**Kick-off: overhead spray boom for cut-flower glasshouses**

We spray under contract in glasshouses and build our own equipment. Our crews still walk wet bays with hand lances. We want an overhead boom that sprays a bay unattended and then serves the next one. We need 40 a year. It is a middle-priced machine: breakdowns cost us more than parts, but every grower has to be able to justify one.

**The site (fixed)**
- Beds are 8 m wide and up to 85 m long, one every 9.6 m along a main path 3 m wide.
- Each bay has two 51 mm steel pipe rails, 5,210 mm apart, centres 4,300 mm above the path. Their midline is 1,320 mm to one side of the bed's centre.
- Truss undersides are 4,825 mm above the path.
- Water is on the path only: G3/4, 10 bar. So is power: 36 V.

**What it must do**
- Apply 600 to 6,000 l/ha, with 10 kg of concentrate and liquid on the boom.
- Spray with nozzle tips from 0.4 m above path level upwards, and lift to leave 2.0 m clear for people and trolleys.
- Change bays in two minutes, with nobody lifting anything. The path must stay open to traffic.
- Run 1.5 hours between charges.
- Carry one person with tools, 150 kg, for service, behind guard rails to ISO 14122-3 (1,100 mm).
- Have an emergency stop that can be reached from the path.
- Hang no more than 1,000 kg from the roof, including that person, all liquid and the first lengths of rail that we supply.
- Live with spray, fertiliser and 50 °C under the glass; IP54.

**Our shop**
We are tube and sheet-metal fabricators. Bars arrive in 6 m lengths, and 40 a year won't pay for moulds or press tools.

# The design

I measure heights from the nozzle tips in the usual spraying position, 625 mm above the path. The bay rails are then at 3,675 and the trusses at 4,200.

**Rate, speed and water**

Nozzles at 500 mm, 18 in a row, spray 9 m. The end nozzles sit 4,250 from the boom's centre, so the bed's edge at 4,000 gets full overlap. A 110-02 tip gives 0.8 l/min at 3 bar. With one row, 6,000 l/ha means 44 mm/s and 32 minutes for 85 m. Two rows halve that: 28.8 l/min over 9 m is 89 mm/s. At 600 l/ha I shut one row and travel at 444 mm/s. Four pipes with a valve each allow this.

At 29 l/min, 100 m of 16 mm hose loses about 4 bar (2.4 m/s, friction factor 0.022). The reducer sits 3.4 m above the path, which costs another 0.3, so the 10 bar supply leaves 5.7 for its setting of 5. Whether the inlet valve and the hose along the path lose less than the remaining 0.7 has to be worked out.

**Getting 85 m of hose down a bay**

A reel standing on the path would drag the whole hose, some 55 kg, through its supports. Loops on trolleys would need parking room at every bay mouth. So the reel rides on the carriage and lays the hose into open cradles on the rail hangers, where it lies still. The 58.75 turns hold 98.5 m. A 250 W gearmotor turns the reel through a V-belt, with 45 N m of rated torque: 245 N of pull at the first layer and 123 N at the last. The belt slips if the hose snags. A level wind lays the turns, and a roller on one hanger turns the hose along the rail.

**Carriage**

The carriage spans the rails as two welded 6061 trusses, 240 deep. The person, deck, drives and reel give about 4,100 N m at mid-span, so each lower chord carries 8.5 kN on 309 mm², or 28 MPa; with the person at one edge, that side's chord sees about 41. The frame holds about 105 kg of aluminium. The same sections in steel would add about 200 kg and break the roof allowance.

Two local spots matter more. A 2.28 mm deck plank alone, with 1,500 N at the middle of its 960 span, would see about 230 MPa, too much for 5052. A stringer under the ribs shares the load with the neighbouring planks. At the ends, the heavier side hangs about 2,150 N on a 28.6 × 5 cross tube, 252 outside the last U-bolt. That alone would be 288 MPa, so V braces carry part of it to the tube's middle.

Steel yokes clamp to the cross tubes, and hangers lead up to the wheel brackets. With the person at the deck's edge, one wheel takes about 2,700 N. Its bracket web stands 43 off the rail's centre: 117 N m on 127 × 6.35 of S355, or 137 MPa. Hooks round the rail, 4 mm clear, catch the carriage if a wheel fails. They unscrew so that a bracket can be jacked up for a wheel change.

Two of the four wheels are driven. Each motor gives 1.7 N m × 15 × 0.8 on a 50 mm radius, 816 N for the pair, at up to 490 mm/s. Rolling drag (3% of 424 kg), 245 N of hose pull and 0.5 m/s² of acceleration need about 580 N. That asks for 0.28 of grip on wet pipe, hence polyurethane tyres. The idlers are acetal on sealed bearings, bored 0.2 under the bearing's size; at 50 °C about 0.06 of that grip is left.

**Lifting the boom under a low roof**

The lift runs from 300 below the datum to 1,625 above it. Ropes alone would let the boom swing whenever the carriage starts, so it needs guides. A single guide tube would end at 4,460 with the boom up, through the trusses. Two columns with three moving tubes each top out at about 3,660. If the motors pull their rated 800 N, the boom is pushed with about 175 N. With 70% of that on one column, and the boom's centre 1.5 m below the 38 mm tube's bush at the lowest position, the stress is about 70 MPa, and twice that at the motors' 1,600 N peak. Turned acetal bushes guide the tubes with 0.8 mm of play.

Two 4 mm wire ropes run to two grooved drums on one shaft, so both ends rise together. The moving mass is about 110 kg, or 1,080 N. The winch gives 2.5 N m × 75 × 0.5 on a 52 mm radius, about 1,800 N, at 100 mm/s. At full lift the boom's carrier beam passes 51 below the reel.

A loose hose to the boom would have 1,925 of slack at the top and would hang below the nozzles. A passive two-link arm carries hose and cable instead; its elbow works between 9 and 82 degrees.

The rails are off-centre, so the boom reaches 3.6 m beyond the far rope. It is a triangular truss: a 50.8 box on top, two tubes below and folded sheet frames every 910. Beyond the far rope the diagonals lean so that the overhang's weight pulls on them, which suits thin rod. Tank, pump and valves sit at the near end and put more weight on that rope.

**From bay to bay**

A floor cart would need a mast over 4 m high and would block the path. I hang a transfer frame on two path rails above the bay rails, with the same wheel units. It is galvanised steel, because its rail stubs are the same pipe as the site's and are welded in. At home, with the person at the deck's edge, one cross beam takes about 3,300 N, 2,700 of it under one wheel: at most 1,270 N m, or 147 MPa.

An open rail end is the worst hazard here. At each joint an actuator drives a tapered bolt into the bay's socket. It finds the socket from 12 mm aside and lines the rails up within 2 mm sideways. Only its last 38 mm push the bay's gate open, and only the gate lifts the frame's latch. With the bolt drawn back, both fall shut by their own weight.

**Making, assembly and service**

At 40 a year I stay with sawn and coped tube, laser-cut folded sheet and jig welding. Wheels, bushes and drums are turned. The 6 m bars set the joints: hand rails in halves, base rails closed by bent end bows, and a top chord with a welded extension. The reel is stainless, and most of its shaft is a pipe that also carries the water. Motors, valves, pump, doser and cabinets are bought.

The carriage, boom and frame are welded first. Deck, winch, reel tower and columns follow. On site, frame and carriage roll onto open rails, which are then closed with end stops. The boom is pinned to the columns, and the sleeve flanges are tightened with it raised, so the columns take up its spacing. Leads run in trunking and a duct, off the walkway.

**Against the brief**

The model that follows still lacks the load arresters, the boarding gate and the trailing hose and lead named below; it can't be released until it has them all.

- Bed width and length: met, 9 m and 98.5 m of hose.
- Rate: not shown yet. It takes 89 to 444 mm/s with 3 bar at the tips, but the reducer gives 5; with all of that at the tips, 600 l/ha would need 573 mm/s, above the drives' 490. The losses from reducer to tips, with one row and with two, must be calculated and the reducer set to suit. Steadiness at low speed is to be tested.
- Concentrate: met; the canister holds 8 l and the spray pipes 3.6, and the 10 kg is in the lift load, 1,080 N against the winch's 1,800.
- Tip height and clearance: met, 0.325 to 2.25 m above the path.
- Bay change: time met, about 91 s (38 s of travel, 14 for the bolts, 39 for the lift).
- Water and power from the path: open. The transfer frame has the G3/4 inlet and a 36 V charger, but the hose and lead that trail to it aren't in the model yet. How they follow it from bay to bay, clear of traffic and with nobody lifting them, is still to be designed.
- Trusses: met. The highest motor passes 14 mm under them, which is tight, so their sag and tolerance must be measured before the rails are hung.
- Open path: missed. The frame is 2.65 m wide and hangs clear of traffic, but during a bay change the raised boom hangs over the path without a fall arrest. Each end needs a load arrester between carriage and carrier beam that can hold the whole boom if a rope or the winch fails; how far the boom drops first, with 250 to spare above 2.0 m, and the jolt on the carriage have to be worked out.
- Running time: met. 80 Ah at a full 38 A is 2.1 hours.
- Roof load: met on estimate, 598 kg plus 55 of hose, 150 for the person and 10 of liquid: 813 kg, or 873 if the parts come out a tenth heavier. The path button and its post are 19 of it.
- Person on deck: not shown yet. The stress that the stringer leaves in a plank, and the V braces in a cross tube and its welds, needs a sum before release. Then the deck is to be load-tested, above all the planks and the braced cross tubes.
- Guard rails: missed, for want of a gate. The hand rails, which I kept below the bay rails, end 788 above the deck, 312 too low. So posts on them carry a top rail at 1,100 round the deck, which lies between the bay rails. The hand rails serve as upper knee rails, no gap is over 350, and the toe boards run from end rail to end rail. At 300 N/m a middle post takes 265 N: alone it would bend by 46, but the top rail passes part of that on to the end posts, which leaves about 21 of the 30 allowed. The top rail passes 63 under the transfer frame's side beams, close enough to trap a hand, so whoever boards presses the path button first and then locks the deck cabinet's isolator off. A self-closing gate to board by is still needed: how to open the hand rail, which is welded into the frame, and how to climb to a deck 3.36 m above the path have to be worked out. The gate also cuts the top rail, and a middle post beside it then bends by 38 to 46, so that post has to be stiffened.
- Emergency stop: met. The boom's button is about 1.1 m up at the datum, but it goes down the bay with the boom and is at 2.7 m when the boom is fully raised. The transfer frame's button is 4.2 m up. So a steel post, which bends by 19 under a push of 50 N, hangs from the trusses beside the path and across from the bay, with a fixed button 1.1 m up. It stops everything by safety radio, and a lost link does the same. Each further bay gets such a post with its rails, its button wired in series with the first.
- IP54, 50 °C, fertiliser and wet grip: to be tested.
- Price: not costed.

The weakness that I like least is the single rope at each end, with no fall arrest. Nobody should work or walk under a raised boom until it has one.

design.py (build123d, millimetres) builds the pieces and their assembly, and ends with product, the parts list, where each made piece names the folder of its shop programs. Its other words: bodies: what moves as one, the first standing still; joins: how the copies of a body hold; joints: a tree, each at 0 in the pose drawn; holds_by: the pair that keeps a setting, or hand, or load; stops: copies that meet at the end of a range; loops: pins that close a linkage; couples: gears, screws, belts and cables; followers: pushed along until they touch; cables: drawn only; order: each copy with the way it comes from, and how far; show: about six seconds of the product at work; stands: false if it is held, hung or bolted down; mounted: what a wall, door or bench holds; carries: the load of its use; yearly: how many are made in a year; spec: the ratings, loads, sizes and flows of such a product; drives: what moves each axis; tools: tool points with their payload. Part 1 of 5:

FILE: design.py
"""Overhead greenhouse spray boom: transfer frame, lattice carriage with hose reel, two telescopic columns and a truss boom."""
import math
from contextlib import contextmanager
from functools import cache

from build123d import *


X, Y, Z, ORIGIN = Vector(1, 0, 0), Vector(0, 1, 0), Vector(0, 0, 1), Vector(0, 0, 0)
SIDES = (-1, 1)


def four(x, y):
    return [(i * x, j * y) for i in SIDES for j in SIDES]


# ---------------------------------------------------------------- sizes
# Heights are from the nozzle tips, which hang 625 above the path.
# Sheet and plate, and clearance holes
THIN, SHEET, THICK, LUG, PLATE = 1.52, 2.28, 3.04, 4.76, 6.35
CLEAR = {3: 3.4, 4: 4.5, 5: 5.5, 6: 6.6, 8: 9, 10: 11, 12: 13.5, 14: 15.5}
SPACER_D, SPACER = 15.875, 45
CRUSH_TUBE, CRUSH_HOLE = {6: (9.525, 1.5), 8: (12.7, 2), 10: (15.875, 2.5)}, {6: 9.8, 8: 13, 10: 16.5}  # for bolts through hollow sections
KEY, KEY_DEPTH, KEY_LONG, KEY_SHORT = 6, 3.5, 32, 22  # DIN 6885 A
WINCH_KEY, WINCH_KEY_LENGTH = 6.35, 76.2  # ASME B17.1 for a 1 inch shaft
HUB_KEYWAY = {KEY: 2.8, WINCH_KEY: 2.9}

# Carriage
BOX, SMALL_BOX, WALL, HEAVY_WALL, STOUT_WALL = 31.75, 25.4, 2, 3, 4
DECK_Z, TRUSS_X, NEAR_Y, FAR_Y = 2715, 500, -225, 4985
MID_Y, SPAN = (NEAR_Y + FAR_Y) / 2, FAR_Y - NEAR_Y
TOP, UNDER = DECK_Z + BOX / 2, DECK_Z - BOX / 2
CHORD_LENGTH = SPAN + 46
TUBE, LOWER_Z, LOWER_BEND = 28.575, 2475, 165
HAND_Z, HAND_BEND, CROSS_Z = 3505, 128, 3155
DIAGONAL_D, NODE_PITCH, NODE_GAP, NODES = 15.875, 474, 16, 10
POST_YS = [MID_Y + 884 * (k - 1.5) for k in range(4)]
COPE_SHORT, DIAGONAL_SHORT = 9, 12.5  # a coped end stops this far before the axis of the tube that it meets
BRACE_D, BRACE_BEND = 19.05, 77
KNEE_Z = CROSS_Z - TUBE / 2 - SMALL_BOX / 2
COLUMN_YS, COLUMN_OUT, COLUMN_IN = (0, 4280), 225, 110
CROSS_YS = [NEAR_Y, COLUMN_YS[0] + COLUMN_IN, POST_YS[0], COLUMN_YS[1] - COLUMN_IN, COLUMN_YS[1] + COLUMN_OUT, FAR_Y]
STUD_X, STUD_YS, STUD_FLOAT = 100, (-130, 70), 6
PLANK_PITCH, PLANK_RIB, PLANK_BOLT, LEDGE_BOLT = 335, BOX + SHEET, 140, 15
PLANK_BOLTS = [(0, -PLANK_BOLT), *[(i * (TRUSS_X - BOX / 2 - LEDGE_BOLT), j * PLANK_BOLT) for i in SIDES for j in SIDES]]
PLANK_YS = [1090 + PLANK_PITCH * (k + 0.5) for k in range(9)]
TOE_YS, TOE_HIGH = (POST_YS[0], POST_YS[3]), 127
DUCT_X, DUCT_W, DUCT_YS = 385, 50.8, (260, CROSS_YS[3] + BOX / 2)
LAMP_X, LAMP_Z, LAMP_EAR, LAMP_YS = 160, UNDER - LUG, 58, PLANK_YS[3:5]
TRUNK_X, TRUNK_YS, TRUNK_W, TRUNK_H, TRUNK_WALL = -441, (1140, 3660), 80, 40, 1.5
FENCE_YS, END_RAIL_ZS, REEL_GUARD_X = (POST_YS[0] + BOX / 2, POST_YS[3] - BOX / 2), (CROSS_Z, HAND_Z - 50), 265
FENCE_Z = TOP + SHEET + 1100 - BOX / 2  # ISO 14122-3, from the deck to the rail's top

YOKE_Z, YOKE_T, HANGER_X, U_BOLT_XS = 3215, 9.53, 272, (210, 248)
U_LEG, YOKE_LOBE = TUBE / 2 + 4, (245, 95)
RAIL_D, RAIL_WALL, RAIL_Z = 50.8, 2.5, 3675  # 51 mm heating pipe
TREAD_D, TYRE_D, HUB_D, WHEEL_W, GROOVE_R = 100, 120, 84, 44, 26
WHEEL_Z = RAIL_D / 2 + TREAD_D / 2
WEB_Y, FLOOR_Z, FLOOR_OUT, BRACKET_BEND, BRACKET_END, BRACKET_TOP = 40 + PLATE, -50, 25, 10, 75, 130
HANDS = {"near": 1, "far": -1}  # the travel units are mirror images, so both driven wheels are at the path's end and carry the same load
TRAVEL_HALF, TRANSFER_BOLT = HANGER_X + BRACKET_END, 50
SEAT_D, SHOULDER_D, SPIGOT_D, BEARING_D, BEARING_W = 20, 28.575, 16, 47, 14  # bearing 6204
GEAR_BOLT, GEAR_PILOT, GEAR_DEPTH, WORM_OFFSET = 35, 50, 88, 40
GEAR_SOCKET = Vector(-80, -24, -GEAR_DEPTH / 2)
BUFFER_Z, BUFFER_H, SWITCH_T, SWITCH_HOLES, SWITCH_LEAD = 60, 30, 12, [(-36, 62), (-36, 76)], (-16, 82)
HOOK_Y, HOOK_TOP, HOOK_PLAY = -70, 170, 4
HOOK_SEAT_T, HOOK_SEAT_H, HOOK_SEAT_AT, HOOK_BOLT = 19.05, 66, (WEB_Y + BOX / 2, -6), 18
HOOK_BOLTS = [(HOOK_SEAT_AT[0], HOOK_SEAT_AT[1] + s * HOOK_BOLT) for s in SIDES]
CONTACT_X, CONTACT_Y, CONTACT_Z, CONTACT_BOLT, COLLECTOR_Z, PAD_Z = 170, WEB_Y + 15, 166, 22, 112, 180

# Transfer frame and the first lengths of the site's rails
BEAM_W, BEAM_H, PATH_X, WHEELBASE = 50.8, 76.2, 920, 5100
BEAM_Y, BEAM_Z = HOOK_Y - 5, RAIL_Z + HOOK_TOP + BEAM_W + BEAM_H / 2
PATH_Z = BEAM_Z + BEAM_H / 2 + PLATE - FLOOR_Z
STUB_XS = (-950, TRAVEL_HALF + PLATE + BUFFER_H)
STUB_HOOK_XS = (-880, -410, -40, 330)
BAY_LENGTH, PATH_LENGTH, RAIL_GAP, RAIL_SPIGOT = 3000, 4500, 5, 44.45
MOUTH_X, BAY_HOOK_XS, PATH_HOOK_XS = -1015, [-1275 - 870 * k for k in range(4)], [870 * (k - 2.5) for k in range(6)]
BAY_MARK_Y = MID_Y + WHEELBASE / 2 - BRACKET_END + SWITCH_T / 2  # a path hanger faces the left hook switch when the rails are in line
PATH_JOINT_Y = BAY_MARK_Y - PATH_LENGTH / 2 - PATH_HOOK_XS[1]
BAY_X = STUB_XS[0] - RAIL_GAP - BAY_LENGTH / 2
TRAVEL = BAY_X - BAY_LENGTH / 2 + STUB_XS[1]
SHIFTS = [PATH_JOINT_Y - MID_Y + s * (PATH_LENGTH - WHEELBASE / 2 - BRACKET_END - PLATE - BUFFER_H) for s in SIDES]
INLET_X, INLET_BOLT, INLET_TAIL = 760, 20, 110
PATH_STOP, STATION_DOWN = Vector(2000, MID_Y, PATH_Z + HOOK_TOP - PLATE), 3732  # under the trusses, across the path from the bay

# Interlock at each rail joint. A bolt on the frame enters the bay's mouth hanger, which centres and locks the frame; only then does it
# push the bay's gate open, and only the gate lifts the frame's latch. With the bolt drawn back, both fall shut
LATCH_AT, LATCH_Y, LATCH_LIFT = Vector(-840, HOOK_TOP + BEAM_W / 2), BEAM_Y + (BEAM_W + YOKE_T) / 2 + 0.3, 19
GATE_AT, GATE_TOP, GATE_TOE, TOE_R, NOSE_Z = Vector(-1110, 250), 12, Vector(140, -12), 8, 60
PADDLE_X, PADDLE_W, PADDLE_ZS = 60, 55, (-115, -50)
BOLT_D, BOLT_LENGTH, BOLT_TIP, BOLT_TAPER, BOLT_STROKE, BOLT_SOCKET = 31.75, 330, 8, 40, 100, (37, 33)
BOLT_GUIDE, BOLT_GUIDE_WALL, BOLT_GUIDE_XS = 38.1, 2.5, (-945, -790)
BOLT_Z, BOLT_EYE, PUSH_ROD_D, ACTUATOR_LENGTH = HOOK_TOP - BOLT_GUIDE / 2, 15, 20, 235
TAIL_FACE = Y.rotate(Axis.Z, LATCH_LIFT)
GATE_LIFT = math.degrees(math.atan2(GATE_TOE.Y, GATE_TOE.X) + math.asin(((GATE_AT - LATCH_AT).dot(TAIL_FACE) - BEAM_W / 2 - TOE_R) / GATE_TOE.length)) - LATCH_LIFT
PADDLE_FACE = X.rotate(Axis.Z, -GATE_LIFT)
BOLT_X = GATE_AT.X + (PADDLE_X + (GATE_AT.Y - BOLT_Z - BOLT_TIP / 2) * PADDLE_FACE.Y) / PADDLE_FACE.X + BOLT_LENGTH
ACTUATOR_X = STUB_HOOK_XS[1] - PLATE / 2

# Cabinets and batteries
CABINET, BATTERY, JUNCTION = (500, 300, 195), (430, 240, 200), (230, 140, 70)
LID, MOUNT_X, MOUNT_Z = 16, 180, 100
ROOF_CABINET, ROOF_BATTERY_X = Vector(845, 2860, 3438), 1410
DECK_CABINET_Y, DECK_BATTERY_Y = 3260, 2380
GLAND_XS, GLAND_OUT = [38 * (k - 5.5) for k in range(12)], 24
BOX_GLAND_XS, BOX_MOUNT, TERMINAL_Y = (-48, -20, 10, 44), (90, 30), -30
DIN_Z, DIN_LENGTH, DIN_SCREW = 14, 470, 227
BOARD, BOARD_HOLE_XS, BOARD_HOLE_Y, BOARD_Z = (140, 80, 1.6), (-65, -8, 65), 35, 18

# Reel and its tower
REEL_Y, REEL_Z, REEL_D, REEL_W, RIM = 600, 2820, 850, 254, 19.05
CORE_R, CORE_GAP, DISC_R, SPOKE_FROM, SPOKES = 170, 12, 185, 60, 8
WINDOW_ANGLE, WINDOW_W = 36, 90  # room in the core for the hose coupling and its spanner
SHAFT_D, PIPE_BORE, PIPE_XS, RISER_X, RISER_D, RISER_BEND = 25.4, 19, (-200, 280), -68, 15.875, 36
HOSE_D, LAYER_TURNS = 26, (6.5, 8.5, 8.5, 8.5, 8.5, 8.5, 8.5, 1.25)  # 100 m of 16 mm hose
STRINGER_X = 250
TOWER_X = STRINGER_X + BOX / 2
TOWER_YS, TOWER_TOPS, TOWER_FLANGE, TOWER_BOLT_YS = (156, 720), {-1: 3350, 1: 3490}, 50, (200, 400, 700)
ROOF_Z, ROOF_YS, ROOF_BOLT_YS, ROOF_BOLT_Z = 3305, (160, 400), (200, 370), 3328
DOUBLER_XS, DOUBLER_YS, DOUBLER_BOLTS = (-255, -150), (190, 330), [(-235, 305), (-185, 305)]
TIE_AT, TIE_D = (190, 3110), 19.05
MOTOR_AT, MOTOR_PILOT, TAKE_UP = (250, 3205), 40, 20
MOTOR_BOLTS = [at for s in SIDES for at in ((44 * s, 0), (0, 44 * s))]
BELT_SPAN = math.hypot(MOTOR_AT[0] - REEL_Y, MOTOR_AT[1] - REEL_Z)
PULLEY_DS, PULLEY_W, PULLEY_X, VEE = (254, 75), 28, 281, (9.9, 2.3, 11)  # SPZ groove, ISO 4183
FLANGE_BOLT, TORQUE_ARM, GUARD_STUDS = 49.5, 70, (175, 420)  # flange bearing UCFL205-16
GUARD_ENDS, GUARD_SPACER = ((-160, 165), (BELT_SPAN + 55, 44)), 52
TOWER_ANGLE, ANGLE_YS, ANGLE_BOLT_YS, ANGLE_BOLT_Z = 50.8, (165, 710), (405, 630), 3455
# The level wind moves the hose one diameter a turn of the reel; its roller is yawed toward the corner roller
WIND_AT, WIND_XS, WIND_BEAM, WIND_BOLT, WIND_YAW = Vector(110, 470, 3290), (-84, 144), 60, 28, 12
SLIDE_L, SLIDE_W, SLIDE_BOLTS, ROLLER_AT = 100, 80, four(15, 25), Vector(-18, 0, 150)
ROLLER_D, ROLLER_W, ROLLER_HUB, ROLLER_VEE, HOSE_BEND, ROLLER_KEEPER = 176, 40, 27.6, (34, 14, 26), 80.5, 101
# The corner roller turns on the near yoke's right hanger, so the hose pulls along the rail and not across the tower
JOURNAL_D, JOURNAL, CORNER_COLLAR = 40, ROLLER_W + 0.5, (56, 16)
CORNER_Z, CORNER_KEEPERS = FLOOR_Z - PLATE - JOURNAL + ROLLER_W / 2, [(HANGER_X - ROLLER_KEEPER, 0), (HANGER_X, -ROLLER_KEEPER)]
HOSE_KEEPER = 62  # length of the tubes that keep a slack hose on its roller

# Columns of drawn tube, EN 754-7: outside diameters, and heights of the collars' undersides
SLEEVE_D, TOP_D, MIDDLE_D, FOOT_D, COLUMN_WALL = 88.9, 76.2, 53.975, 38.1, 3
SLEEVE_Z, TOP_Z, MIDDLE_Z, FOOT_Z, CAP_Z = 2535, 1742, 1578, 665, 2855
COLLAR, BUSH_SPIGOT, BUSH_SCREWS, RING, CAP_SPIGOT, PIN_D = 25, 50, (15, 35), 100, 30, 5
BUSH_PLAY, RING_PLAY, RING_FIT = 0.8, 1, 0.6  # on the diameter, for the tubes' tolerances
DROP, FOOT_STROKE, FOOT_PIN_Z = 300, 857, 685
FLANGE_T, SLEEVE_SCREW, LOWER_RING, CAP_BORE, CAP_CEILING, MIDDLE_SPARE = 12.7, 22, 60, 56, 20, 15
MIDDLE_OUT = {"near": 0, "far": FOOT_STROKE}
RISE = FOOT_STROKE + SLEEVE_Z - TOP_Z - COLLAR
FOOT_TOP = CAP_Z + CAP_CEILING - FOOT_STROKE
UPPER_RING_Z, LOWER_RING_Z = TOP_Z + COLLAR + BUSH_SPIGOT + FOOT_STROKE, FOOT_TOP - LOWER_RING - 1
# The limit switch ends the lift; the hard stops lie beyond it, and a second ring in each column is the lower one
OVERRUN, UNDERRUN, OVERRUN_BORE = 20, 50, 82
NEAR_SLIP = DROP + UNDERRUN - (LOWER_RING_Z - MIDDLE_Z - COLLAR - BUSH_SPIGOT)
UPPER_RING_ZS = {"near": (TOP_Z + COLLAR + BUSH_SPIGOT + NEAR_SLIP, UPPER_RING_Z), "far": (UPPER_RING_Z - MIDDLE_OUT["far"],)}
LOWER_RING_ZS = {"near": (LOWER_RING_Z,), "far": (MIDDLE_Z - MIDDLE_OUT["far"] + COLLAR + BUSH_SPIGOT + DROP + UNDERRUN, LOWER_RING_Z)}

# Winch and ropes
ROPE_D, ROPE_X, ROPE_Z, SHEAVE_R, SHEAVE_W, SHEAVE_LUG = 4, -340, UNDER - PLATE - BOX / 2, 40, 31, (50, 86)
SHEAVE_PIN = 20
DRUM_D, DRUM_FLANGE, DRUM_W, DRUM_HUB = 100, 124, 64, 20
DRUM_PITCH, DRUM_GROOVE_R, DRUM_GROOVE_DEPTH = 4.4, 2.15, 1.4  # right-hand rope groove, ISO 16625
WINCH_Y, WINCH_Z, WINCH_X = 4760, ROPE_Z - DRUM_D / 2 - ROPE_D / 2, -420
WINCH_XS, DRUM_KEEPER = (WINCH_X, WINCH_X + PLATE + 2 * TOWER_X), 73  # two tie bars pass the drums' flanges closer than a rope
LIFT_BOLT, LIFT_PILOT, LIFT_DEPTH, LIFT_WORM, LIFT_SOCKET = 40, 80, 112, 63, Vector(-102, -19, -62)
WINCH_SHAFT_XS = (WINCH_XS[0] - 54, WINCH_XS[1] + PLATE + LIFT_DEPTH)
LIMIT_GLANDS, LIMIT_SCREW, LIMIT_BOLT = [Vector(s * 9, 46, 30) for s in SIDES], 47, 49
DRUM_XS, LEAD_OFF, KEEPER = (-326, -7), -4, SHEAVE_R + 11
WINCH_KEY_XS = (*[x + DRUM_HUB / 2 for x in DRUM_XS], WINCH_SHAFT_XS[1] - LIFT_DEPTH / 2)
ROPE_YS = (NEAR_Y + BOX / 2 + WEB_Y, CROSS_YS[4] - BOX / 2 - SHEAVE_LUG[0] / 2 - SHEAVE_R)
CORNER_SHEAVE = Vector(ROPE_X + SHEAVE_R, ROPE_YS[0] + SHEAVE_R, ROPE_Z)
SLACK_AT, SLACK_HOLES, SLACK_LEAD = Vector(48, 4640, ROPE_Z), [(-55, 22), (-55, 42)], Vector(-78, 47, -15)  # EN 50047

# Boom
BOOM_Y, BOOM_Z, SPINE, SPINE_LENGTH, CARRIER_H = 3700, 630, 50.8, 7580, 63.5
EYE_T, EYE_LENGTH = 8, 80
CARRIER_Z, CARRIER_YS = BOOM_Z + SPINE / 2 + CARRIER_H / 2, (ROPE_YS[0] - EYE_T / 2, ROPE_YS[1] + EYE_T / 2)
CARRIER_BOLT_YS, SPLICE_Y = (200, 2300, 4150), 5850
ANCHOR_H, ANCHOR_HOLES = 130, (118, 104, 90, 76)
FRAME_T, FRAME_YS = THICK, [BOOM_Y + 910 * (k - 4) for k in range(9)]
SADDLE_W, SADDLE_WALL = 57.15, 3
APEX_Z = BOOM_Z - SPINE / 2 - SADDLE_WALL
BASE_X, BASE_Z, BASE_LENGTH, BASE_STRAIGHT, BOW_BEND = 240, 117, 8700, 6000, 95
ROD_D, ROD_HEAD, ROD_FOOT, STAY_REACH = 9.525, (16, 593), (229, 139), 580  # the rods end in the corners at saddle and base rail
STRIP_X, STRIP_Z, STRIP_H, STRIP_T, ANGLE = 112, 213, 93, 3, 19.05
STRIP_LENGTH = (BASE_LENGTH - SHEET) / 3
RIVET_XS, RIVET_DOWN = [560 * (k - 2.5) for k in range(6)], 9
SPRAY_X, SPRAY_Z, SPRAY_D, NOZZLE_PITCH, OUTLET_D, FEED_D = 207, 77, 19.05, 500, 7, 10
NOZZLE_XS = [NOZZLE_PITCH * (k - 4) for k in range(9)]
SPRAY_LENGTH, FEED_AT, CLIP_W, CLIP_XS = 8 * NOZZLE_PITCH + 90, 1750, 20, (-1850, -650, 650, 1850)
TANK_AT, TANK_D, STRAP_Z, CRADLE_W, SHELF, DIP_HOSE = Vector(0, 400, 281), 205, 337, 100, 170, 12
JUNCTION_AT, PUMP_AT, FILTER_AT = Vector(116, 445, 525), Vector(-135, 150, 533), Vector(-55, FRAME_YS[0] - FRAME_T / 2, 360)
PUMP_BOLTS, FILTER_BOLT = [(x, y) for x in (-35, 20) for y in (-35, 55)], 15
DOSER_OUT, DOSER_PORT, RETURN_PORT = 75, 75, Vector(-15, -122, 146)
LEG_X, LEG_Y, LEG_ZS = 178, FRAME_YS[0] - (FRAME_T + SMALL_BOX) / 2, (5, 225)
DOSER_Y, VALVES_Y, STATION_Y, COCK_Y, SIDE_BOLT = 1140, 1545, 1770, 3970, 25

# Hose arm
ARM_Y, SHOULDER_Z, WRIST_Z, LINK = 1290, 2620, 750, 1650
SHOULDER, WRIST = Vector(0, ARM_Y, SHOULDER_Z), Vector(0, ARM_Y, WRIST_Z)
ELBOW = (SHOULDER + WRIST) / 2 + Y * math.sqrt(LINK**2 - ((SHOULDER_Z - WRIST_Z) / 2) ** 2)
UPPER_W, LOWER_W, LINK_H, FORK, CHEEK, EYE_END = 38.1, 44.45, 25.4, 195, 270, 18
PIVOT_D, PIVOT_SEAT, WRIST_BOLT = 10, 14, 35
BLUE_D, BLUE_X, ARM_CABLE_D, ARM_CABLE_X = 22, 39, 9, 39

# Materials and finishes
SECTION, TUBING, FOLDING = "aluminium 6061-T6", "aluminium 6063-T6", "aluminium 5052-H32"
STEEL, STRONG_STEEL = "mild steel S235", "structural steel S355"
STAINLESS, ACETAL = "stainless steel 304", "acetal (POM)"
ALU, ZINC, INOX, IVORY, BLACK, YOKE_PAINT = "aluminium", "zinc steel", "stainless steel", "#d8d6cc plastic", "black plastic", "#46342e paint"

PIECES, MAKERS = {}, {}


def piece(**entry):
    """Enters a make_ function in the parts list, under the name that it has."""
    def enter(make):
        name = " ".join(w.capitalize() if k == 0 or w[1:2].isdigit() else w for k, w in enumerate(make.__name__.split("_")[1:]))
        PIECES[name] = entry if "bought" in entry else {"folder": make.__name__[5:], **entry}
        MAKERS[name] = cache(make)
        return MAKERS[name]
    return enter


def made(material, finish=ALU, **more):
    return piece(material=material, finish=finish, **more)


def bought(name, finish=INOX, **more):
    return piece(bought=name, finish=finish, **more)


def thread(d, start, way, length, male=False, pitch=None):
    coarse = {3: 0.5, 4: 0.7, 5: 0.8, 6: 1, 8: 1.25, 10: 1.5, 12: 1.75}
    return {"male": male, "d": d, "pitch": pitch or coarse[d], "from": list(Vector(start)), "to": list(Vector(start) + way * length)}


def handed(at, hand):
    x, y, z = at
    return Vector(hand * x, y, z)


def middle(pair):
    return (pair[0] + pair[1]) / 2


def extent(pair):
    return pair[1] - pair[0]


# ---------------------------------------------------------------- features, for use inside BuildPart
def boss(at, way, d, length, mode=Mode.ADD):
    with BuildSketch(Plane(origin=at, z_dir=way)) as round_face:
        Circle(d / 2)
    extrude(round_face.sketch, length, mode=mode)


def bore(at, way, d, depth):
    boss(at, way, d, depth, Mode.SUBTRACT)


def cross_holes(xs, way, d):
    """Holes through both walls of a section that lies along X."""
    for x in xs:
        bore(X * x - way * 60, way, d, 120)


def bolt_holes(xs, way, d):
    """The same for bolts; the wall on the side of way is opened up to let a crush tube in."""
    cross_holes(xs, way, CLEAR[d])
    for x in xs:
        bore(X * x, way, CRUSH_HOLE[d], 60)


def hexagon(at, way, flats, length, mode=Mode.ADD):
    with BuildSketch(Plane(origin=at, z_dir=way)) as flats_face:
        RegularPolygon(flats / 2, 6, major_radius=False)
    extrude(flats_face.sketch, length, mode=mode)


def block(xs, ys, zs, radius=0, mode=Mode.ADD):
    with BuildSketch(Plane.XY.offset(zs[0])) as plan, Locations((middle(xs), middle(ys))):
        RectangleRounded(extent(xs), extent(ys), radius) if radius else Rectangle(extent(xs), extent(ys))
    extrude(plan.sketch, extent(zs), mode=mode)


def outline(corners, plane=Plane.XY):
    """A sketch through corners (x, y), or (x, y, radius) where they are rounded."""
    with BuildSketch(plane) as face:
        Polygon(*[c[:2] for c in corners], align=None)
        for c in corners:
            if len(c) > 2:
                fillet(face.vertices().sort_by_distance((c[0], c[1], 0))[0], c[2])
    return face.sketch


def symmetric(half):
    return [*half, *[(-c[0], *c[1:]) for c in reversed(half) if c[0]]]


def plate(corners, t, mode=Mode.ADD):
    extrude(outline(corners), t, dir=Z, mode=mode)


def holes(points, d, t):
    with BuildSketch() as circles, Locations(*points):
        Circle(d / 2)
    extrude(circles.sketch, t, mode=Mode.SUBTRACT)


def slot(at, length, width, t, angle=0):
    with BuildSketch() as opening, Locations(at):
        SlotOverall(length, width, rotation=angle)
    extrude(opening.sketch, t, mode=Mode.SUBTRACT)


def bend_radius(t):
    return BRACKET_BEND if t > LUG else math.ceil(1.25 * t)


def setback(t):
    """From the start of a square fold to the flange's outer face."""
    return bend_radius(t) + t


def flange(start, end, t, height, side=1):
    """A square fold on a plate's edge, which has the metal on its left; height is over all, side 1 folds up."""
    start, end, r = Vector(*start), Vector(*end), bend_radius(t)
    along = (end - start).normalized()
    level = (lambda z: z) if side > 0 else (lambda z: t - z)
    with BuildSketch(Plane(origin=start, x_dir=along.cross(Z), z_dir=-along)) as section:
        with BuildLine():
            RadiusArc((0, level(0)), (r + t, level(r + t)), -side * (r + t))
            Polyline((r + t, level(r + t)), (r + t, level(height)), (r, level(height)), (r, level(r + t)))
            RadiusArc((r, level(r + t)), (0, level(t)), side * r)
            Line((0, level(t)), (0, level(0)))
        make_face()
    extrude(section.sketch, (end - start).length, dir=along)


def turned(profile, mode=Mode.ADD):
    """Revolves corners (r, z) about Z."""
    revolve(outline(profile, Plane.XZ), Axis.Z, mode=mode)


def box_section(w, h, wall, xs):
    """Box tube along X; xs is its length about the origin, or its two ends."""
    xs = xs if isinstance(xs, tuple) else (-xs / 2, xs / 2)
    with BuildSketch(Plane.YZ.offset(xs[0])) as section:
        Rectangle(w, h)
        if wall:
            Rectangle(w - 2 * wall, h - 2 * wall, mode=Mode.SUBTRACT)
    extrude(section.sketch, extent(xs))


def angle_section(leg, wall, xs):
    extrude(outline([(0, 0), (leg, 0), (leg, wall), (wall, wall), (wall, leg), (0, leg)], Plane.YZ.offset(xs[0])), extent(xs), dir=X)


def ring(d, wall, plane):
    with BuildSketch(plane) as section:
        Circle(d / 2)
        if wall:
            Circle(d / 2 - wall, mode=Mode.SUBTRACT)
    return section.sketch


def round_section(d, wall, xs):
    xs = xs if isinstance(xs, tuple) else (-xs / 2, xs / 2)
    extrude(ring(d, wall, Plane.YZ.offset(xs[0])), extent(xs))


def bent_tube(d, wall, corners, radius):
    with BuildLine() as path:
        FilletPolyline(*corners, radius=radius)
    sweep(ring(d, wall, Plane(origin=corners[0], x_dir=Z, z_dir=Vector(corners[1]) - Vector(corners[0]))), path.wire())


def slanted(start, end, face):
    """The place of a strut whose first end lies on a face with that normal."""
    along = (end - start).normalized()
    return Plane(origin=start, x_dir=along, z_dir=along.cross(face * face.dot(along)))


def strut(d, wall, start, end, first_face, last_face):
    """Round stock along X, mitred to the two faces that it joins."""
    place, length = slanted(start, end, first_face), (end - start).length
    round_section(d, wall, (-2 * d, length + 2 * d))
    for x, face, keep in ((0, first_face, Keep.TOP), (length, last_face, Keep.BOTTOM)):
        normal = Vector(face.dot(place.x_dir), face.dot(place.y_dir), face.dot(place.z_dir))
        split(bisect_by=Plane(origin=X * x, z_dir=normal * normal.X), keep=keep)


def band(corners, t, width):
    """A closed strap of thickness t round an outline."""
    inside = outline(corners)
    with BuildSketch() as strap:
        add(inside)
        offset(amount=t)
        add(inside, mode=Mode.SUBTRACT)
    extrude(strap.sketch, width, dir=Z)


# ---------------------------------------------------------------- carriage
LOWER_PATH = [(-SPAN / 2, 0), (-SPAN / 2, LOWER_Z - UNDER), (SPAN / 2, LOWER_Z - UNDER), (SPAN / 2, 0)]
HAND_PATH = [(-SPAN / 2, 0), (-SPAN / 2, HAND_Z - TOP), (0, HAND_Z - TOP)]
BRACE_CENTRE = CROSS_Z - TUBE / 2 - BRACE_D / 2 - BRACE_BEND - TOP
BRACE_SLOPE = math.tan(math.atan2(BRACE_CENTRE, TRUSS_X) + math.asin(BRACE_BEND / math.hypot(BRACE_CENTRE, TRUSS_X)))
BRACE_PATH = symmetric([(-TRUSS_X, 0), (0, TRUSS_X * BRACE_SLOPE)])
STRINGER_Y, COLUMN_STRINGER_Y = middle(CROSS_YS[2:4]), (COLUMN_IN - COLUMN_OUT) / 2


def diagonal_ends(x, node_y, way):
    return Vector(x, node_y + way * NODE_GAP, UNDER), Vector(x, node_y + way * (NODE_PITCH / 2 - NODE_GAP), LOWER_Z + DIAGONAL_SHORT)


def diagonal_cope():
    """Where the notcher enters a diagonal, and its way along the lower chord's axis."""
    start, end = diagonal_ends(0, 0, 1)
    before, behind = (slanted(start, end, Z).to_local_coords(Vector(0, end.Y + s * TUBE, LOWER_Z)) for s in SIDES)
    return before, (behind - before).normalized()


def mount_holes(*centres):
    bolt_holes([c + s * MOUNT_X for c in centres for s in SIDES], -Y, 6)


@made(SECTION)
def make_side_chord():
    with BuildPart() as part:
        box_section(BOX, BOX, HEAVY_WALL, CHORD_LENGTH)
    return part.part


@made(SECTION)
def make_lower_chord():
    with BuildPart() as part:
        bent_tube(TUBE, STOUT_WALL, LOWER_PATH, LOWER_BEND)
    return part.part


@made(SECTION)
def make_hand_rail():  # in two halves, as bars are 6 m long
    with BuildPart() as part:
        bent_tube(BOX, HEAVY_WALL, HAND_PATH, HAND_BEND)
    return part.part


@made(SECTION)
def make_truss_diagonal():
    with BuildPart() as part:
        strut(DIAGONAL_D, HEAVY_WALL, *diagonal_ends(0, 0, 1), Z, Z)
        bore(*diagonal_cope(), TUBE, 2 * TUBE)
    return part.part


@made(SECTION)
def make_post():
    with BuildPart() as part:
        box_section(BOX, BOX, WALL, (0, HAND_Z - TOP - COPE_SHORT))
        cross_holes([HAND_Z - TOP], Z, BOX)
    return part.part


@made(SECTION)
def make_cross_member():
    with BuildPart() as part:
        box_section(BOX, BOX, STOUT_WALL, 2 * TRUSS_X - BOX)
    return part.part


@made(SECTION)
def make_cross_tube():
    with BuildPart() as part:
        round_section(TUBE, 5, 2 * (TRUSS_X - COPE_SHORT))
        cross_holes([-TRUSS_X, TRUSS_X], Z, BOX)
    return part.part


@made(SECTION)
def make_vee_brace():  # its feet are coped to the hand rails, in the corners
    with BuildPart() as part:
        bent_tube(BRACE_D, WALL, BRACE_PATH, BRACE_BEND)
        cross_holes([-TRUSS_X, TRUSS_X], Y, BOX)
    return part.part


@made(SECTION)
def make_deck_stringer():  # under the planks' ribs, it spreads a load over three of them
    with BuildPart() as part:
        box_section(BOX, BOX, WALL, extent(CROSS_YS[2:4]) + BOX)
        bolt_holes([y - PLANK_BOLT - STRINGER_Y for y in PLANK_YS], Z, 6)
    return part.part


@made(SECTION)
def make_reel_stringer():
    with BuildPart() as part:
        box_section(BOX, BOX, HEAVY_WALL, extent(CROSS_YS[1:3]) - BOX)
        bolt_holes([y - middle(CROSS_YS[1:3]) for y in TOWER_BOLT_YS], -Y, 8)
    return part.part


@made(SECTION)
def make_column_stringer():
    with BuildPart() as part:
        box_section(BOX, BOX, HEAVY_WALL, COLUMN_IN + COLUMN_OUT - BOX)
        bolt_holes([y - COLUMN_STRINGER_Y for y in STUD_YS], Z, 8)
    return part.part


@made(SECTION)
def make_long_knee_rail():
    with BuildPart() as part:
        box_section(SMALL_BOX, SMALL_BOX, WALL, SPAN + 20)
        mount_holes(DECK_CABINET_Y - MID_Y, DECK_BATTERY_Y - MID_Y)
    return part.part


@made(SECTION)
def make_short_knee_rail():
    with BuildPart() as part:
        box_section(SMALL_BOX, SMALL_BOX, WALL, POST_YS[3] - POST_YS[0] + BOX)
    return part.part


@made(SECTION)
def make_cabinet_rail():
    with BuildPart() as part:
        box_section(SMALL_BOX, SMALL_BOX, WALL, POST_YS[3] - POST_YS[1] + BOX)
        mount_holes(DECK_CABINET_Y - POST_YS[2], DECK_BATTERY_Y - POST_YS[2])
    return part.part


@made(SECTION)
def make_toe_board():
    with BuildPart() as part:
        box_section(3, TOE_HIGH, 0, extent(TOE_YS))
    return part.part


@made(SECTION)
def make_fence_post():  # stands on the hand rail, over a post
    with BuildPart() as part:
        box_section(BOX, BOX, WALL, (COPE_SHORT, FENCE_Z - BOX / 2 - HAND_Z))
        cross_holes([0], Z, BOX)
    return part.part


@made(SECTION)
def make_top_rail():
    with BuildPart() as part:
        box_section(BOX, BOX, HEAVY_WALL, POST_YS[3] - POST_YS[0] + BOX)
    return part.part


@made(SECTION)
def make_end_rail():  # closes the deck between its outer posts
    with BuildPart() as part:
        box_section(SMALL_BOX, SMALL_BOX, WALL, 2 * TRUSS_X - BOX)
    return part.part


@made(FOLDING)
def make_reel_guard():  # toe board, and a screen between deck and reel
    half, top = TRUSS_X - BOX / 2, END_RAIL_ZS[0] - TOP
    with BuildPart() as part:
        plate(symmetric([(half, -BOX / 2), (half, TOE_HIGH), (REEL_GUARD_X, TOE_HIGH, 20), (REEL_GUARD_X, top, 10)]), SHEET)
    return part.part


@made(FOLDING)
def make_end_board():  # notched for the cables
    with BuildPart() as part:
        block((-TRUSS_X, TRUSS_X), (0, TOE_HIGH), (0, SHEET), 3)
        block((TRUNK_X - TRUNK_W / 2, TRUNK_X + TRUNK_W / 2), (-TRUNK_H, TRUNK_H), (0, SHEET), 3, Mode.SUBTRACT)
    return part.part


@made(TUBING)
def make_cable_duct():
    with BuildPart() as part:
        box_section(DUCT_W, SMALL_BOX, 1.5, extent(DUCT_YS))
    return part.part


@made(FOLDING)
def make_deck_plank():
    half, edge = TRUSS_X - BOX / 2 - 2, PLANK_PITCH / 2 - 1 - setback(SHEET)
    rib = half - SMALL_BOX - 6
    with BuildPart() as part:
        block((-half, half), (-edge, edge), (0, SHEET))
        for s in SIDES:
            flange((s * rib, s * edge), (-s * rib, s * edge), SHEET, PLANK_RIB, -1)
        holes(PLANK_BOLTS, CLEAR[6], SHEET)
    return part.part


@made(SECTION)
def make_deck_ledge():
    half = len(PLANK_YS) * PLANK_PITCH / 2
    with BuildPart() as part:
        angle_section(SMALL_BOX, 3, (-half, half))
        holes([(y + s * PLANK_BOLT - PLANK_YS[4], LEDGE_BOLT) for y in PLANK_YS for s in SIDES], CLEAR[6], 3)
    return part.part


@made(SECTION)
def make_spacer():
    with BuildPart() as part:
        round_section(SPACER_D, 3.5, (0, SPACER))
    return part.part


@made(FOLDING)
def make_lamp_arm():
    with BuildPart() as part:
        plate([(BOX / 2, -20), (LAMP_X + 20, -20, 8), (LAMP_X + 20, 20, 8), (BOX / 2, 20)], LUG)
        holes([(LAMP_X - LAMP_EAR, 0)], CLEAR[6], LUG)
    return part.part


@made(FOLDING)
def make_switch_tab():
    with BuildPart() as part:
        plate(symmetric([(16, -16, 6), (16, UNDER - ROPE_Z)]), PLATE)
        holes([(0, 0)], 12.5, PLATE)
    return part.part


@made(FOLDING)
def make_slack_tab():
    root = CROSS_YS[4] + BOX / 2 - SLACK_AT.Y
    with BuildPart() as part:
        plate([(root, UNDER - ROPE_Z), (-42, 10, 5), (-42, TOP - ROPE_Z, 5), (root, TOP - ROPE_Z)], THICK)
        holes(SLACK_HOLES, CLEAR[4], THICK)
    return part.part


# ---------------------------------------------------------------- yokes and wheel units
HANGER_LENGTH = RAIL_Z + FLOOR_Z - PLATE - YOKE_Z - YOKE_T
HUB_OUTSIDE = [(HUB_D / 2 - 1, WHEEL_W), (HUB_D / 2, WHEEL_W - 1), (HUB_D / 2, 1), (HUB_D / 2 - 1, 0)]
HUB_SHOULDER = WHEEL_W / 2 - BEARING_W
IDLER_BORE = BEARING_D - 0.2  # acetal grows more than the rings, and must still grip them under a hot roof
IDLER_INSIDE = [(IDLER_BORE / 2 + 0.5, WHEEL_W), (IDLER_BORE / 2, WHEEL_W - 0.5), (IDLER_BORE / 2, HUB_SHOULDER), (20, HUB_SHOULDER), (20, 0)]
BORE_GROOVE = (49.5, WHEEL_W - HUB_SHOULDER, 1.85)  # DIN 472: diameter, place, width
SHAFT_GROOVE = (19, 1.3)  # DIN 471: diameter, width


def plain_bore(d, length):
    return [(d / 2 + 0.5, length), (d / 2, length - 0.5), (d / 2, 0.5), (d / 2 + 0.5, 0)]


def hollow(outside, inside):
    """Revolves two profiles that both run from the top face down."""
    turned(inside[::-1] + outside)


def hub_keyway(d, length, key=KEY):
    block((0, d / 2 + HUB_KEYWAY[key]), (-key / 2, key / 2), (0, length), mode=Mode.SUBTRACT)


def key_seat(at, along, out, length, key=KEY):
    """A closed keyway whose floor has its middle at a point."""
    with BuildSketch(Plane(origin=at, x_dir=along, z_dir=out)) as seat:
        SlotOverall(length, key)
    extrude(seat.sketch, key, mode=Mode.SUBTRACT)


def gear_face(x, y, pilot=GEAR_PILOT, bolt=GEAR_BOLT):
    """Pilot and bolt holes for a gearmotor's face."""
    holes([(x, y)], pilot + 0.4, PLATE)
    holes([(x + i, y + j) for i, j in four(bolt, bolt)], CLEAR[8], PLATE)


def wheel_bracket(half, bolt_x, bolt):
    low = FLOOR_Z + BRACKET_BEND
    plate(symmetric([(half, low), (half, BRACKET_TOP, 15)]), PLATE)
    flange((-half, low), (half, low), PLATE, WEB_Y + FLOOR_OUT)
    for s in SIDES:
        bore((s * bolt_x, FLOOR_Z, WEB_Y), -Y, CLEAR[bolt], PLATE)


def travel_bracket(hand):
    wheel_bracket(TRAVEL_HALF, HANGER_X, 12)
    gear_face(hand * HANGER_X, WHEEL_Z)
    holes([(-hand * HANGER_X, WHEEL_Z)], SPIGOT_D + 0.3, PLATE)
    slot((0, 60), 340, 70, PLATE)


def axle_profile(reach, tail):
    """A stub axle from its tip to its spigot; z = 0 is the far face of its plate, reach the wheel's middle."""
    tip, seat = reach + BEARING_W + 5, SEAT_D / 2
    return [(seat - 1, tip), (seat, tip - 1), (seat, reach - BEARING_W), (SHOULDER_D / 2, reach - BEARING_W),
            (SHOULDER_D / 2, PLATE), (SPIGOT_D / 2, PLATE), (SPIGOT_D / 2, tail + 0.5), (SPIGOT_D / 2 - 0.5, tail)]


def spindle(profile, mode=Mode.ADD):
    turned([(0, profile[-1][1]), (0, profile[0][1]), *profile], mode)


def tapped(hole):
    """A blind tapped hole with its core drilled three pitches deeper."""
    start, end = Vector(hole["from"]), Vector(hole["to"])
    bore(start, end - start, hole["d"], (end - start).length)
    bore(start, end - start, round(hole["d"] - hole["pitch"] + 0.01, 1), (end - start).length + 3 * hole["pitch"])


def axle_thread(tail):
    return thread(8, Z * tail, Z, 20)


def stub_axle(reach, tail):
    spindle(axle_profile(reach, tail))
    extrude(ring(SHOULDER_D, (SHOULDER_D - SHAFT_GROOVE[0]) / 2, Plane.XY.offset(reach + BEARING_W)), SHAFT_GROOVE[1], mode=Mode.SUBTRACT)
    tapped(axle_thread(tail))


AXLE_TAIL = 1
HANGER_THREADS = [thread(12, ORIGIN, X, 30), thread(12, X * HANGER_LENGTH, -X, 30)]


@made(STEEL, YOKE_PAINT)
def make_yoke_plate():
    quarter = [(0, 72, 600), (195, 85, 60), (240, 122, 22), (272, 100, 22)]
    with BuildPart() as part:
        plate(symmetric([*[(x, -y, r) for x, y, r in quarter], (HANGER_X + 26, 0, 60), *quarter[::-1]]), YOKE_T)
        holes([*four(*YOKE_LOBE), *[p for x in U_BOLT_XS for p in four(x, U_LEG)]], 9.6, YOKE_T)
        holes([(-HANGER_X, 0), (0, 0), (HANGER_X, 0)], CLEAR[12], YOKE_T)
    return part.part


@made(STEEL, YOKE_PAINT)
def make_yoke_saddle():
    with BuildPart() as part:
        box_section(SMALL_BOX, SMALL_BOX, 3.2, (0, YOKE_Z - CROSS_Z - COPE_SHORT))
        cross_holes([YOKE_Z - CROSS_Z], Z, TUBE)
    return part.part


@made(SECTION, threads=HANGER_THREADS)
def make_hanger():
    with BuildPart() as part:
        round_section(BOX, 0, (0, HANGER_LENGTH))
        for hole in HANGER_THREADS:
            tapped(hole)
    return part.part


@made(STRONG_STEEL, ZINC)
def make_travel_bracket():  # its floor carries the corner roller's keepers
    edge, tip = WEB_Y + FLOOR_OUT, WEB_Y + ROLLER_KEEPER + 14
    with BuildPart() as part:
        travel_bracket(HANDS["near"])
        ear = [(HANGER_X - 30, edge), (HANGER_X + 30, edge), (HANGER_X + 14, tip, 10), (HANGER_X - 14, tip, 10)]
        extrude(outline(ear, Plane.XZ.offset(-FLOOR_Z)), PLATE, dir=-Y)
        for x, y in CORNER_KEEPERS:
            bore((x, FLOOR_Z, WEB_Y - y), -Y, CLEAR[8], PLATE)
    return part.part


@made(STRONG_STEEL, ZINC)
def make_far_travel_bracket():
    with BuildPart() as part:
        travel_bracket(HANDS["far"])
        holes([(CONTACT_X + s * CONTACT_BOLT, COLLECTOR_Z) for s in SIDES], CLEAR[6], PLATE)
    return part.part


@made(STRONG_STEEL, ZINC)
def make_drive_bracket():
    with BuildPart() as part:
        wheel_bracket(BRACKET_END, TRANSFER_BOLT, 10)
        gear_face(0, WHEEL_Z)
    return part.part


@made(STRONG_STEEL, ZINC)
def make_idler_bracket():
    with BuildPart() as part:
        wheel_bracket(BRACKET_END, TRANSFER_BOLT, 10)
        holes([(0, WHEEL_Z)], SPIGOT_D + 0.3, PLATE)
    return part.part


@made(STRONG_STEEL, ZINC, threads=[thread(4, (*at, 0), Z, PLATE) for at in SWITCH_HOLES])
def make_drop_hook():  # runs clear of the rail and catches it if a wheel fails; unscrewed, it lets the bracket be jacked up for a wheel change
    back = WEB_Y + BOX
    with BuildPart() as part:
        plate([(back, -42, 6), (back, 30, 6), (WEB_Y, 88, 8), (-51, 88, 8), (-51, 12, 5), (-10, 12), (-6, -10), (-6, -42, 3)], PLATE)
        holes([(0, 0)], RAIL_D + 2 * HOOK_PLAY, PLATE)
        holes(HOOK_BOLTS, CLEAR[10], PLATE)
        holes(SWITCH_HOLES, 4, PLATE)
    return part.part


@made(STEEL, ZINC, threads=[thread(10, (s * HOOK_BOLT, 0, HOOK_SEAT_T / 2), -Z, HOOK_SEAT_T) for s in SIDES])
def make_hook_seat():
    with BuildPart() as part:
        box_section(BOX, HOOK_SEAT_T, 0, HOOK_SEAT_H)
        cross_holes([-HOOK_BOLT, HOOK_BOLT], Z, 10)
    return part.part


@made("TPU", "#b8862d plastic")
def make_tyre():
    with BuildPart() as part:
        with BuildSketch(Plane.XZ) as section:
            with Locations((HUB_D / 2 + 0.05, 0)):
                Rectangle((TYRE_D - HUB_D) / 2 - 0.05, WHEEL_W, align=Align.MIN)
            with Locations((TREAD_D / 2 + GROOVE_R, WHEEL_W / 2)):
                Circle(GROOVE_R, mode=Mode.SUBTRACT)
        revolve(section.sketch, Axis.Z)
    return part.part


@made(SECTION)
def make_drive_hub():
    with BuildPart() as part:
        hollow(HUB_OUTSIDE, plain_bore(SEAT_D, WHEEL_W))
        hub_keyway(SEAT_D, WHEEL_W)
    return part.part


@made(ACETAL, IVORY)
def make_idler_wheel():
    with BuildPart() as part:
        hollow(disc_profile(TYRE_D, WHEEL_W), IDLER_INSIDE)
        with Locations(Z * WHEEL_W / 2):
            Torus(TREAD_D / 2 + GROOVE_R, GROOVE_R, mode=Mode.SUBTRACT)
        bore(Z * BORE_GROOVE[1], Z, BORE_GROOVE[0], BORE_GROOVE[2])
    return part.part


@made("stainless steel 303", INOX, threads=[axle_thread(AXLE_TAIL)])
def make_stub_axle():
    with BuildPart() as part:
        stub_axle(WEB_Y, AXLE_TAIL)
    return part.part


# ---------------------------------------------------------------- transfer frame and rails
@made(STEEL, ZINC)
def make_side_beam():
    with BuildPart() as part:
        box_section(BEAM_W, BEAM_H, WALL, SPAN - 2 * HOOK_Y + BEAM_W + 20)
        bolt_holes([i * WHEELBASE / 2 + j * TRANSFER_BOLT for i, j in four(1, 1)], Z, 10)
    return part.part


@made(STEEL, ZINC)
def make_cross_beam():
    with BuildPart() as part:
        box_section(BEAM_W, BEAM_W, HEAVY_WALL, 2 * PATH_X + BEAM_W)
        cross_holes([LATCH_AT.X], Y, PIVOT_D + 0.3)
    return part.part


@made(STEEL, ZINC)
def make_rail_stub():
    with BuildPart() as part:
        round_section(RAIL_D, RAIL_WALL, extent(STUB_XS))
    return part.part


@made(STEEL, ZINC)
def make_bay_rail():
    with BuildPart() as part:
        round_section(RAIL_D, RAIL_WALL, BAY_LENGTH)
    return part.part


@made(STEEL, ZINC)
def make_path_rail():
    with BuildPart() as part:
        round_section(RAIL_D, RAIL_WALL, PATH_LENGTH)
    return part.part


@made(STEEL, ZINC)
def make_rail_spigot():
    with BuildPart() as part:
        round_section(RAIL_SPIGOT, HEAVY_WALL, 160)
    return part.part


HANGER_IN, HANGER_OUT, BAY_HOOK_TOP = BEAM_Y + 20, BEAM_Y - 20, HOOK_TOP + PATH_Z - RAIL_Z
HANGER_HEEL = (HANGER_OUT, -40, 25)


def rail_hanger(corners, t=PLATE):
    """An arm that reaches under the rail from outboard, and the corners of what carries it."""
    plate([(-10, -16), (-10, 8), (HANGER_IN, 8, 4), *corners, (-40, -40, 6)], t)
    holes([(0, 0)], RAIL_D, t)


def hanger_holes(top, t=PLATE):
    holes([(BEAM_Y, top - BOLT_GUIDE / 2 - down) for down in (0, 50)], CLEAR[10], t)


@made(STEEL, ZINC)
def make_rail_hanger():
    with BuildPart() as part:
        rail_hanger([(HANGER_IN, HOOK_TOP), (HANGER_OUT, HOOK_TOP), HANGER_HEEL])
        hanger_holes(HOOK_TOP)
    return part.part


@made(STEEL, ZINC)
def make_guide_hanger():
    top = HOOK_TOP - BOLT_GUIDE
    with BuildPart() as part:
        rail_hanger([(HANGER_IN, top), (HANGER_OUT, top), HANGER_HEEL])
    return part.part


@made(STEEL, ZINC)
def make_bay_hanger():  # the passing carriage lays its hose into the open cradle at the foot, where it lies still until it is picked up again
    cradle = [(-148, 8, 15), (-148, -215, 30), (-40, -215, 30), (-40, -140, 4), (-52, -140, 4), (-HOSE_BEND + 4, -205, 16), (-130, -150, 10), (-130, -20, 8)]
    with BuildPart() as part:
        rail_hanger([(HANGER_IN, BAY_HOOK_TOP), (HANGER_OUT, BAY_HOOK_TOP), (HANGER_OUT, 8, 8), *cradle, (-90, -20, 8), (-70, -40, 8)])
        hanger_holes(BAY_HOOK_TOP)
    return part.part


@made(STEEL, ZINC)
def make_mouth_hanger():  # the lock bolt's socket; the top of its window is the gate's stop
    inboard, outboard = BEAM_Y + 49, BEAM_Y - 49
    with BuildPart() as part:
        rail_hanger([(HANGER_IN, 100, 10), (inboard, 150, 10), (inboard, BAY_HOOK_TOP, 6), (outboard, BAY_HOOK_TOP, 6), (outboard, 100, 10), (HANGER_OUT, 20, 10), HANGER_HEEL], YOKE_T)
        hanger_holes(BAY_HOOK_TOP, YOKE_T)
        slot((BEAM_Y, BOLT_Z), *BOLT_SOCKET, YOKE_T, 90)
        block((LATCH_Y - 6, LATCH_Y + 6), (168, GATE_AT.Y + GATE_TOP), (0, YOKE_T), 1, Mode.SUBTRACT)
    return part.part


@made(STEEL, ZINC)
def make_gate_beam():
    with BuildPart() as part:
        box_section(BEAM_W, BEAM_W, HEAVY_WALL, (BAY_HOOK_XS[0] + PLATE / 2, MOUTH_X - YOKE_T / 2))
        cross_holes([GATE_AT.X], Y, PIVOT_D + 0.3)
    return part.part


@made(STEEL, ZINC)
def make_rail_latch():  # between bays its nose hangs in the carriage's way, and its tail bears under the side beam
    top, nose = BEAM_W / 2, NOSE_Z - LATCH_AT.Y
    with BuildPart() as part:
        plate([(-160, top), (-160, 0, 8), (-20, -22, 20), (100, nose), (120, nose), (120, top, 30)], YOKE_T)
        holes([(0, 0)], PIVOT_D + 0.5, YOKE_T)
    return part.part

@made(STEEL, ZINC)
def make_bay_gate():  # its weight shuts the bay rail's mouth, and a carriage that meets its nose only presses it onto its stop
    nose, edge, toe = NOSE_Z - GATE_AT.Y, PADDLE_X - PLATE, GATE_TOE + Vector(TOE_R, -TOE_R)
    with BuildPart() as part:
        plate([(-120, GATE_TOP, 30), (-120, nose), (-100, nose), *[(edge, z) for z in PADDLE_ZS], (edge, toe.Y, 20), (toe.X, toe.Y, TOE_R), (toe.X, GATE_TOP, 15),
               (40, GATE_TOP, 20), (0, 26, 20), (-40, GATE_TOP, 20)], YOKE_T)
        holes([(0, 0)], PIVOT_D + 0.5, YOKE_T)
    return part.part


@made(STEEL, ZINC)
def make_gate_paddle():
    with BuildPart() as part:
        block((-PADDLE_W / 2, PADDLE_W / 2), PADDLE_ZS, (0, PLATE), 3)
    return part.part


@made(STEEL, ZINC)
def make_bolt_guide():  # greased
    with BuildPart() as part:
        box_section(BOLT_GUIDE, BOLT_GUIDE, BOLT_GUIDE_WALL, BOLT_GUIDE_XS)
    return part.part


BOLT_PROFILE = [(BOLT_TIP / 2, BOLT_LENGTH), (BOLT_D / 2, BOLT_LENGTH - BOLT_TAPER), (BOLT_D / 2, 0)]
ROD_SOCKET = (PUSH_ROD_D + 2, 2 * BOLT_EYE)  # diameter, depth


@made("stainless steel 303", INOX)
def make_lock_bolt():  # its taper finds the socket from 12 mm aside, and leaves the rails within 2 mm
    with BuildPart() as part:
        spindle(BOLT_PROFILE)
        bore(ORIGIN, Z, *ROD_SOCKET)
        bore((0, -BOLT_D, BOLT_EYE), Y, PIVOT_D + 0.2, 2 * BOLT_D)
    return part.part


@made(STEEL, ZINC)
def make_inlet_bracket():  # holds the hose's fixed end in line with the corner roller and the cradles
    with BuildPart() as part:
        plate(symmetric([(30, -36, 10), (50, HOOK_TOP + BEAM_W - 10 - CORNER_Z)]), PLATE)
        holes([(0, s * INLET_BOLT) for s in SIDES], CLEAR[6], PLATE)
    return part.part


@made(STEEL, ZINC)
def make_pad_arm():
    with BuildPart() as part:
        plate(symmetric([(40, BEAM_Y + BEAM_W / 2), (40, CONTACT_Y + 15, 6)]), PLATE)
        holes([(s * CONTACT_BOLT, CONTACT_Y) for s in SIDES], CLEAR[6], PLATE)
    return part.part


CABINET_POST = BEAM_Z - BEAM_H / 2 - ROOF_CABINET.Z + MOUNT_Z + 25


@made(STEEL, ZINC)
def make_cabinet_post():
    with BuildPart() as part:
        box_section(38.1, 38.1, HEAVY_WALL, (0, CABINET_POST))
        cross_holes([20], Z, 10)
    return part.part


CABINET_BAR_X = middle((ROOF_CABINET.X, ROOF_BATTERY_X))


@made(STEEL, ZINC)
def make_cabinet_bar():
    with BuildPart() as part:
        box_section(SMALL_BOX, SMALL_BOX, WALL, 1040)
        mount_holes(ROOF_CABINET.X - CABINET_BAR_X, ROOF_BATTERY_X - CABINET_BAR_X)
    return part.part


STRAP_REACH = BATTERY[2] + 4 + THICK


@made(STEEL, ZINC)
def make_battery_strap():
    half, edge = BATTERY[0] / 2 - 2, SMALL_BOX / 2
    with BuildPart() as part:
        block((-half, half), (-edge, edge), (0, THICK))
        flange((half, -edge), (half, edge), THICK, STRAP_REACH)
        flange((-half, edge), (-half, -edge), THICK, STRAP_REACH)
    return part.part


@made(STRONG_STEEL, ZINC)
def make_end_stop():
    with BuildPart() as part:
        plate([(-30, -30, 12), (30, -30, 12), (50, 50, 12), (50, 88, 12), (-50, 88, 12), (-50, 50, 12)], YOKE_T)
        holes([(0, 0)], CLEAR[12], YOKE_T)
        holes([(0, BUFFER_Z)], CLEAR[10], YOKE_T)
    return part.part


@made(STEEL, ZINC)
def make_stop_post():  # open at the foot, so it drains
    with BuildPart() as part:
        box_section(BEAM_W, BEAM_W, HEAVY_WALL, (0, STATION_DOWN + 80))
        bolt_holes([STATION_DOWN - SIDE_BOLT, STATION_DOWN + SIDE_BOLT], -Z, 6)
    return part.part


@made(STEEL, ZINC)
def make_post_head():  # the middle hole vents the post in the zinc bath
    with BuildPart() as part:
        block((-75, 75), (-75, 75), (0, PLATE), 10)
        holes([*four(55, 55), (0, 0)], CLEAR[10], PLATE)
    return part.part


# ---------------------------------------------------------------- reel and tower
BELT_WAY = Vector(0, MOTOR_AT[0] - REEL_Y, MOTOR_AT[1] - REEL_Z) / BELT_SPAN
ROLLER_OUT = WEB_Y + (ROLLER_W - ROLLER_HUB) / 2  # from the back of the roller's bracket to its groove
WIND_KEEPER = (X * ROLLER_KEEPER).rotate(Axis.Z, 70)
STUB_LENGTH = PULLEY_X + PULLEY_W - 0.5 + PIPE_XS[0]
STUB_SEAT = STUB_LENGTH - PULLEY_W + 0.5
STUB_PROFILE = [(SEAT_D / 2 - 0.5, STUB_LENGTH), (SEAT_D / 2 - 0.015, STUB_LENGTH - 0.5), (SEAT_D / 2 - 0.015, STUB_SEAT), (SHAFT_D / 2, STUB_SEAT),
                (SHAFT_D / 2, 0), (PIPE_BORE / 2 - 0.15, 0), (PIPE_BORE / 2 - 0.15, -19), (PIPE_BORE / 2 - 1, -20)]
STUB_THREAD = thread(8, Z * STUB_LENGTH, -Z, 20)


def on_tower(*points):
    """Places (y, z) on a tower plate, whose origin is the reel's axis."""
    return [(y - REEL_Y, z - REEL_Z) for y, z in points]


def tower_plate(side):
    (front, back), top = TOWER_YS, TOWER_TOPS[side]
    plate(on_tower((front, UNDER), (back, UNDER), (back, top), (front, top)), THICK)
    flange(*on_tower((front, top), (front, TOP + 2)), THICK, TOWER_FLANGE, -side)
    flange(*on_tower((back, TOP + 2), (back, top)), THICK, TOWER_FLANGE, -side)
    holes([(0, 0)], 40, THICK)
    holes([(-FLANGE_BOLT, 0), (FLANGE_BOLT, 0)], CLEAR[14], THICK)
    holes(on_tower(*[(WIND_AT.Y + y, WIND_AT.Z + z) for y, z in four(WIND_BOLT, WIND_BOLT)]), CLEAR[8], THICK)
    holes(on_tower(TIE_AT, *[(y, DECK_Z) for y in TOWER_BOLT_YS]), CLEAR[8], THICK)
    holes(on_tower(*[(y, ROOF_BOLT_Z) for y in ROOF_BOLT_YS]), CLEAR[6], THICK)


def disc_profile(d, width):
    return [(d / 2 - 0.5, width), (d / 2, width - 0.5), (d / 2, 0.5), (d / 2 - 0.5, 0)]


def vee_groove(d, width, mouth, root, depth):
    turned([(d / 2 - down, (width + s * wide) / 2) for down, wide, s in ((0, mouth, -1), (0, mouth, 1), (depth, root, 1), (depth, root, -1))], Mode.SUBTRACT)


def pulley(d):
    hollow(disc_profile(d, PULLEY_W), plain_bore(SEAT_D, PULLEY_W))
    vee_groove(d, PULLEY_W, *VEE)
    hub_keyway(SEAT_D, PULLEY_W)
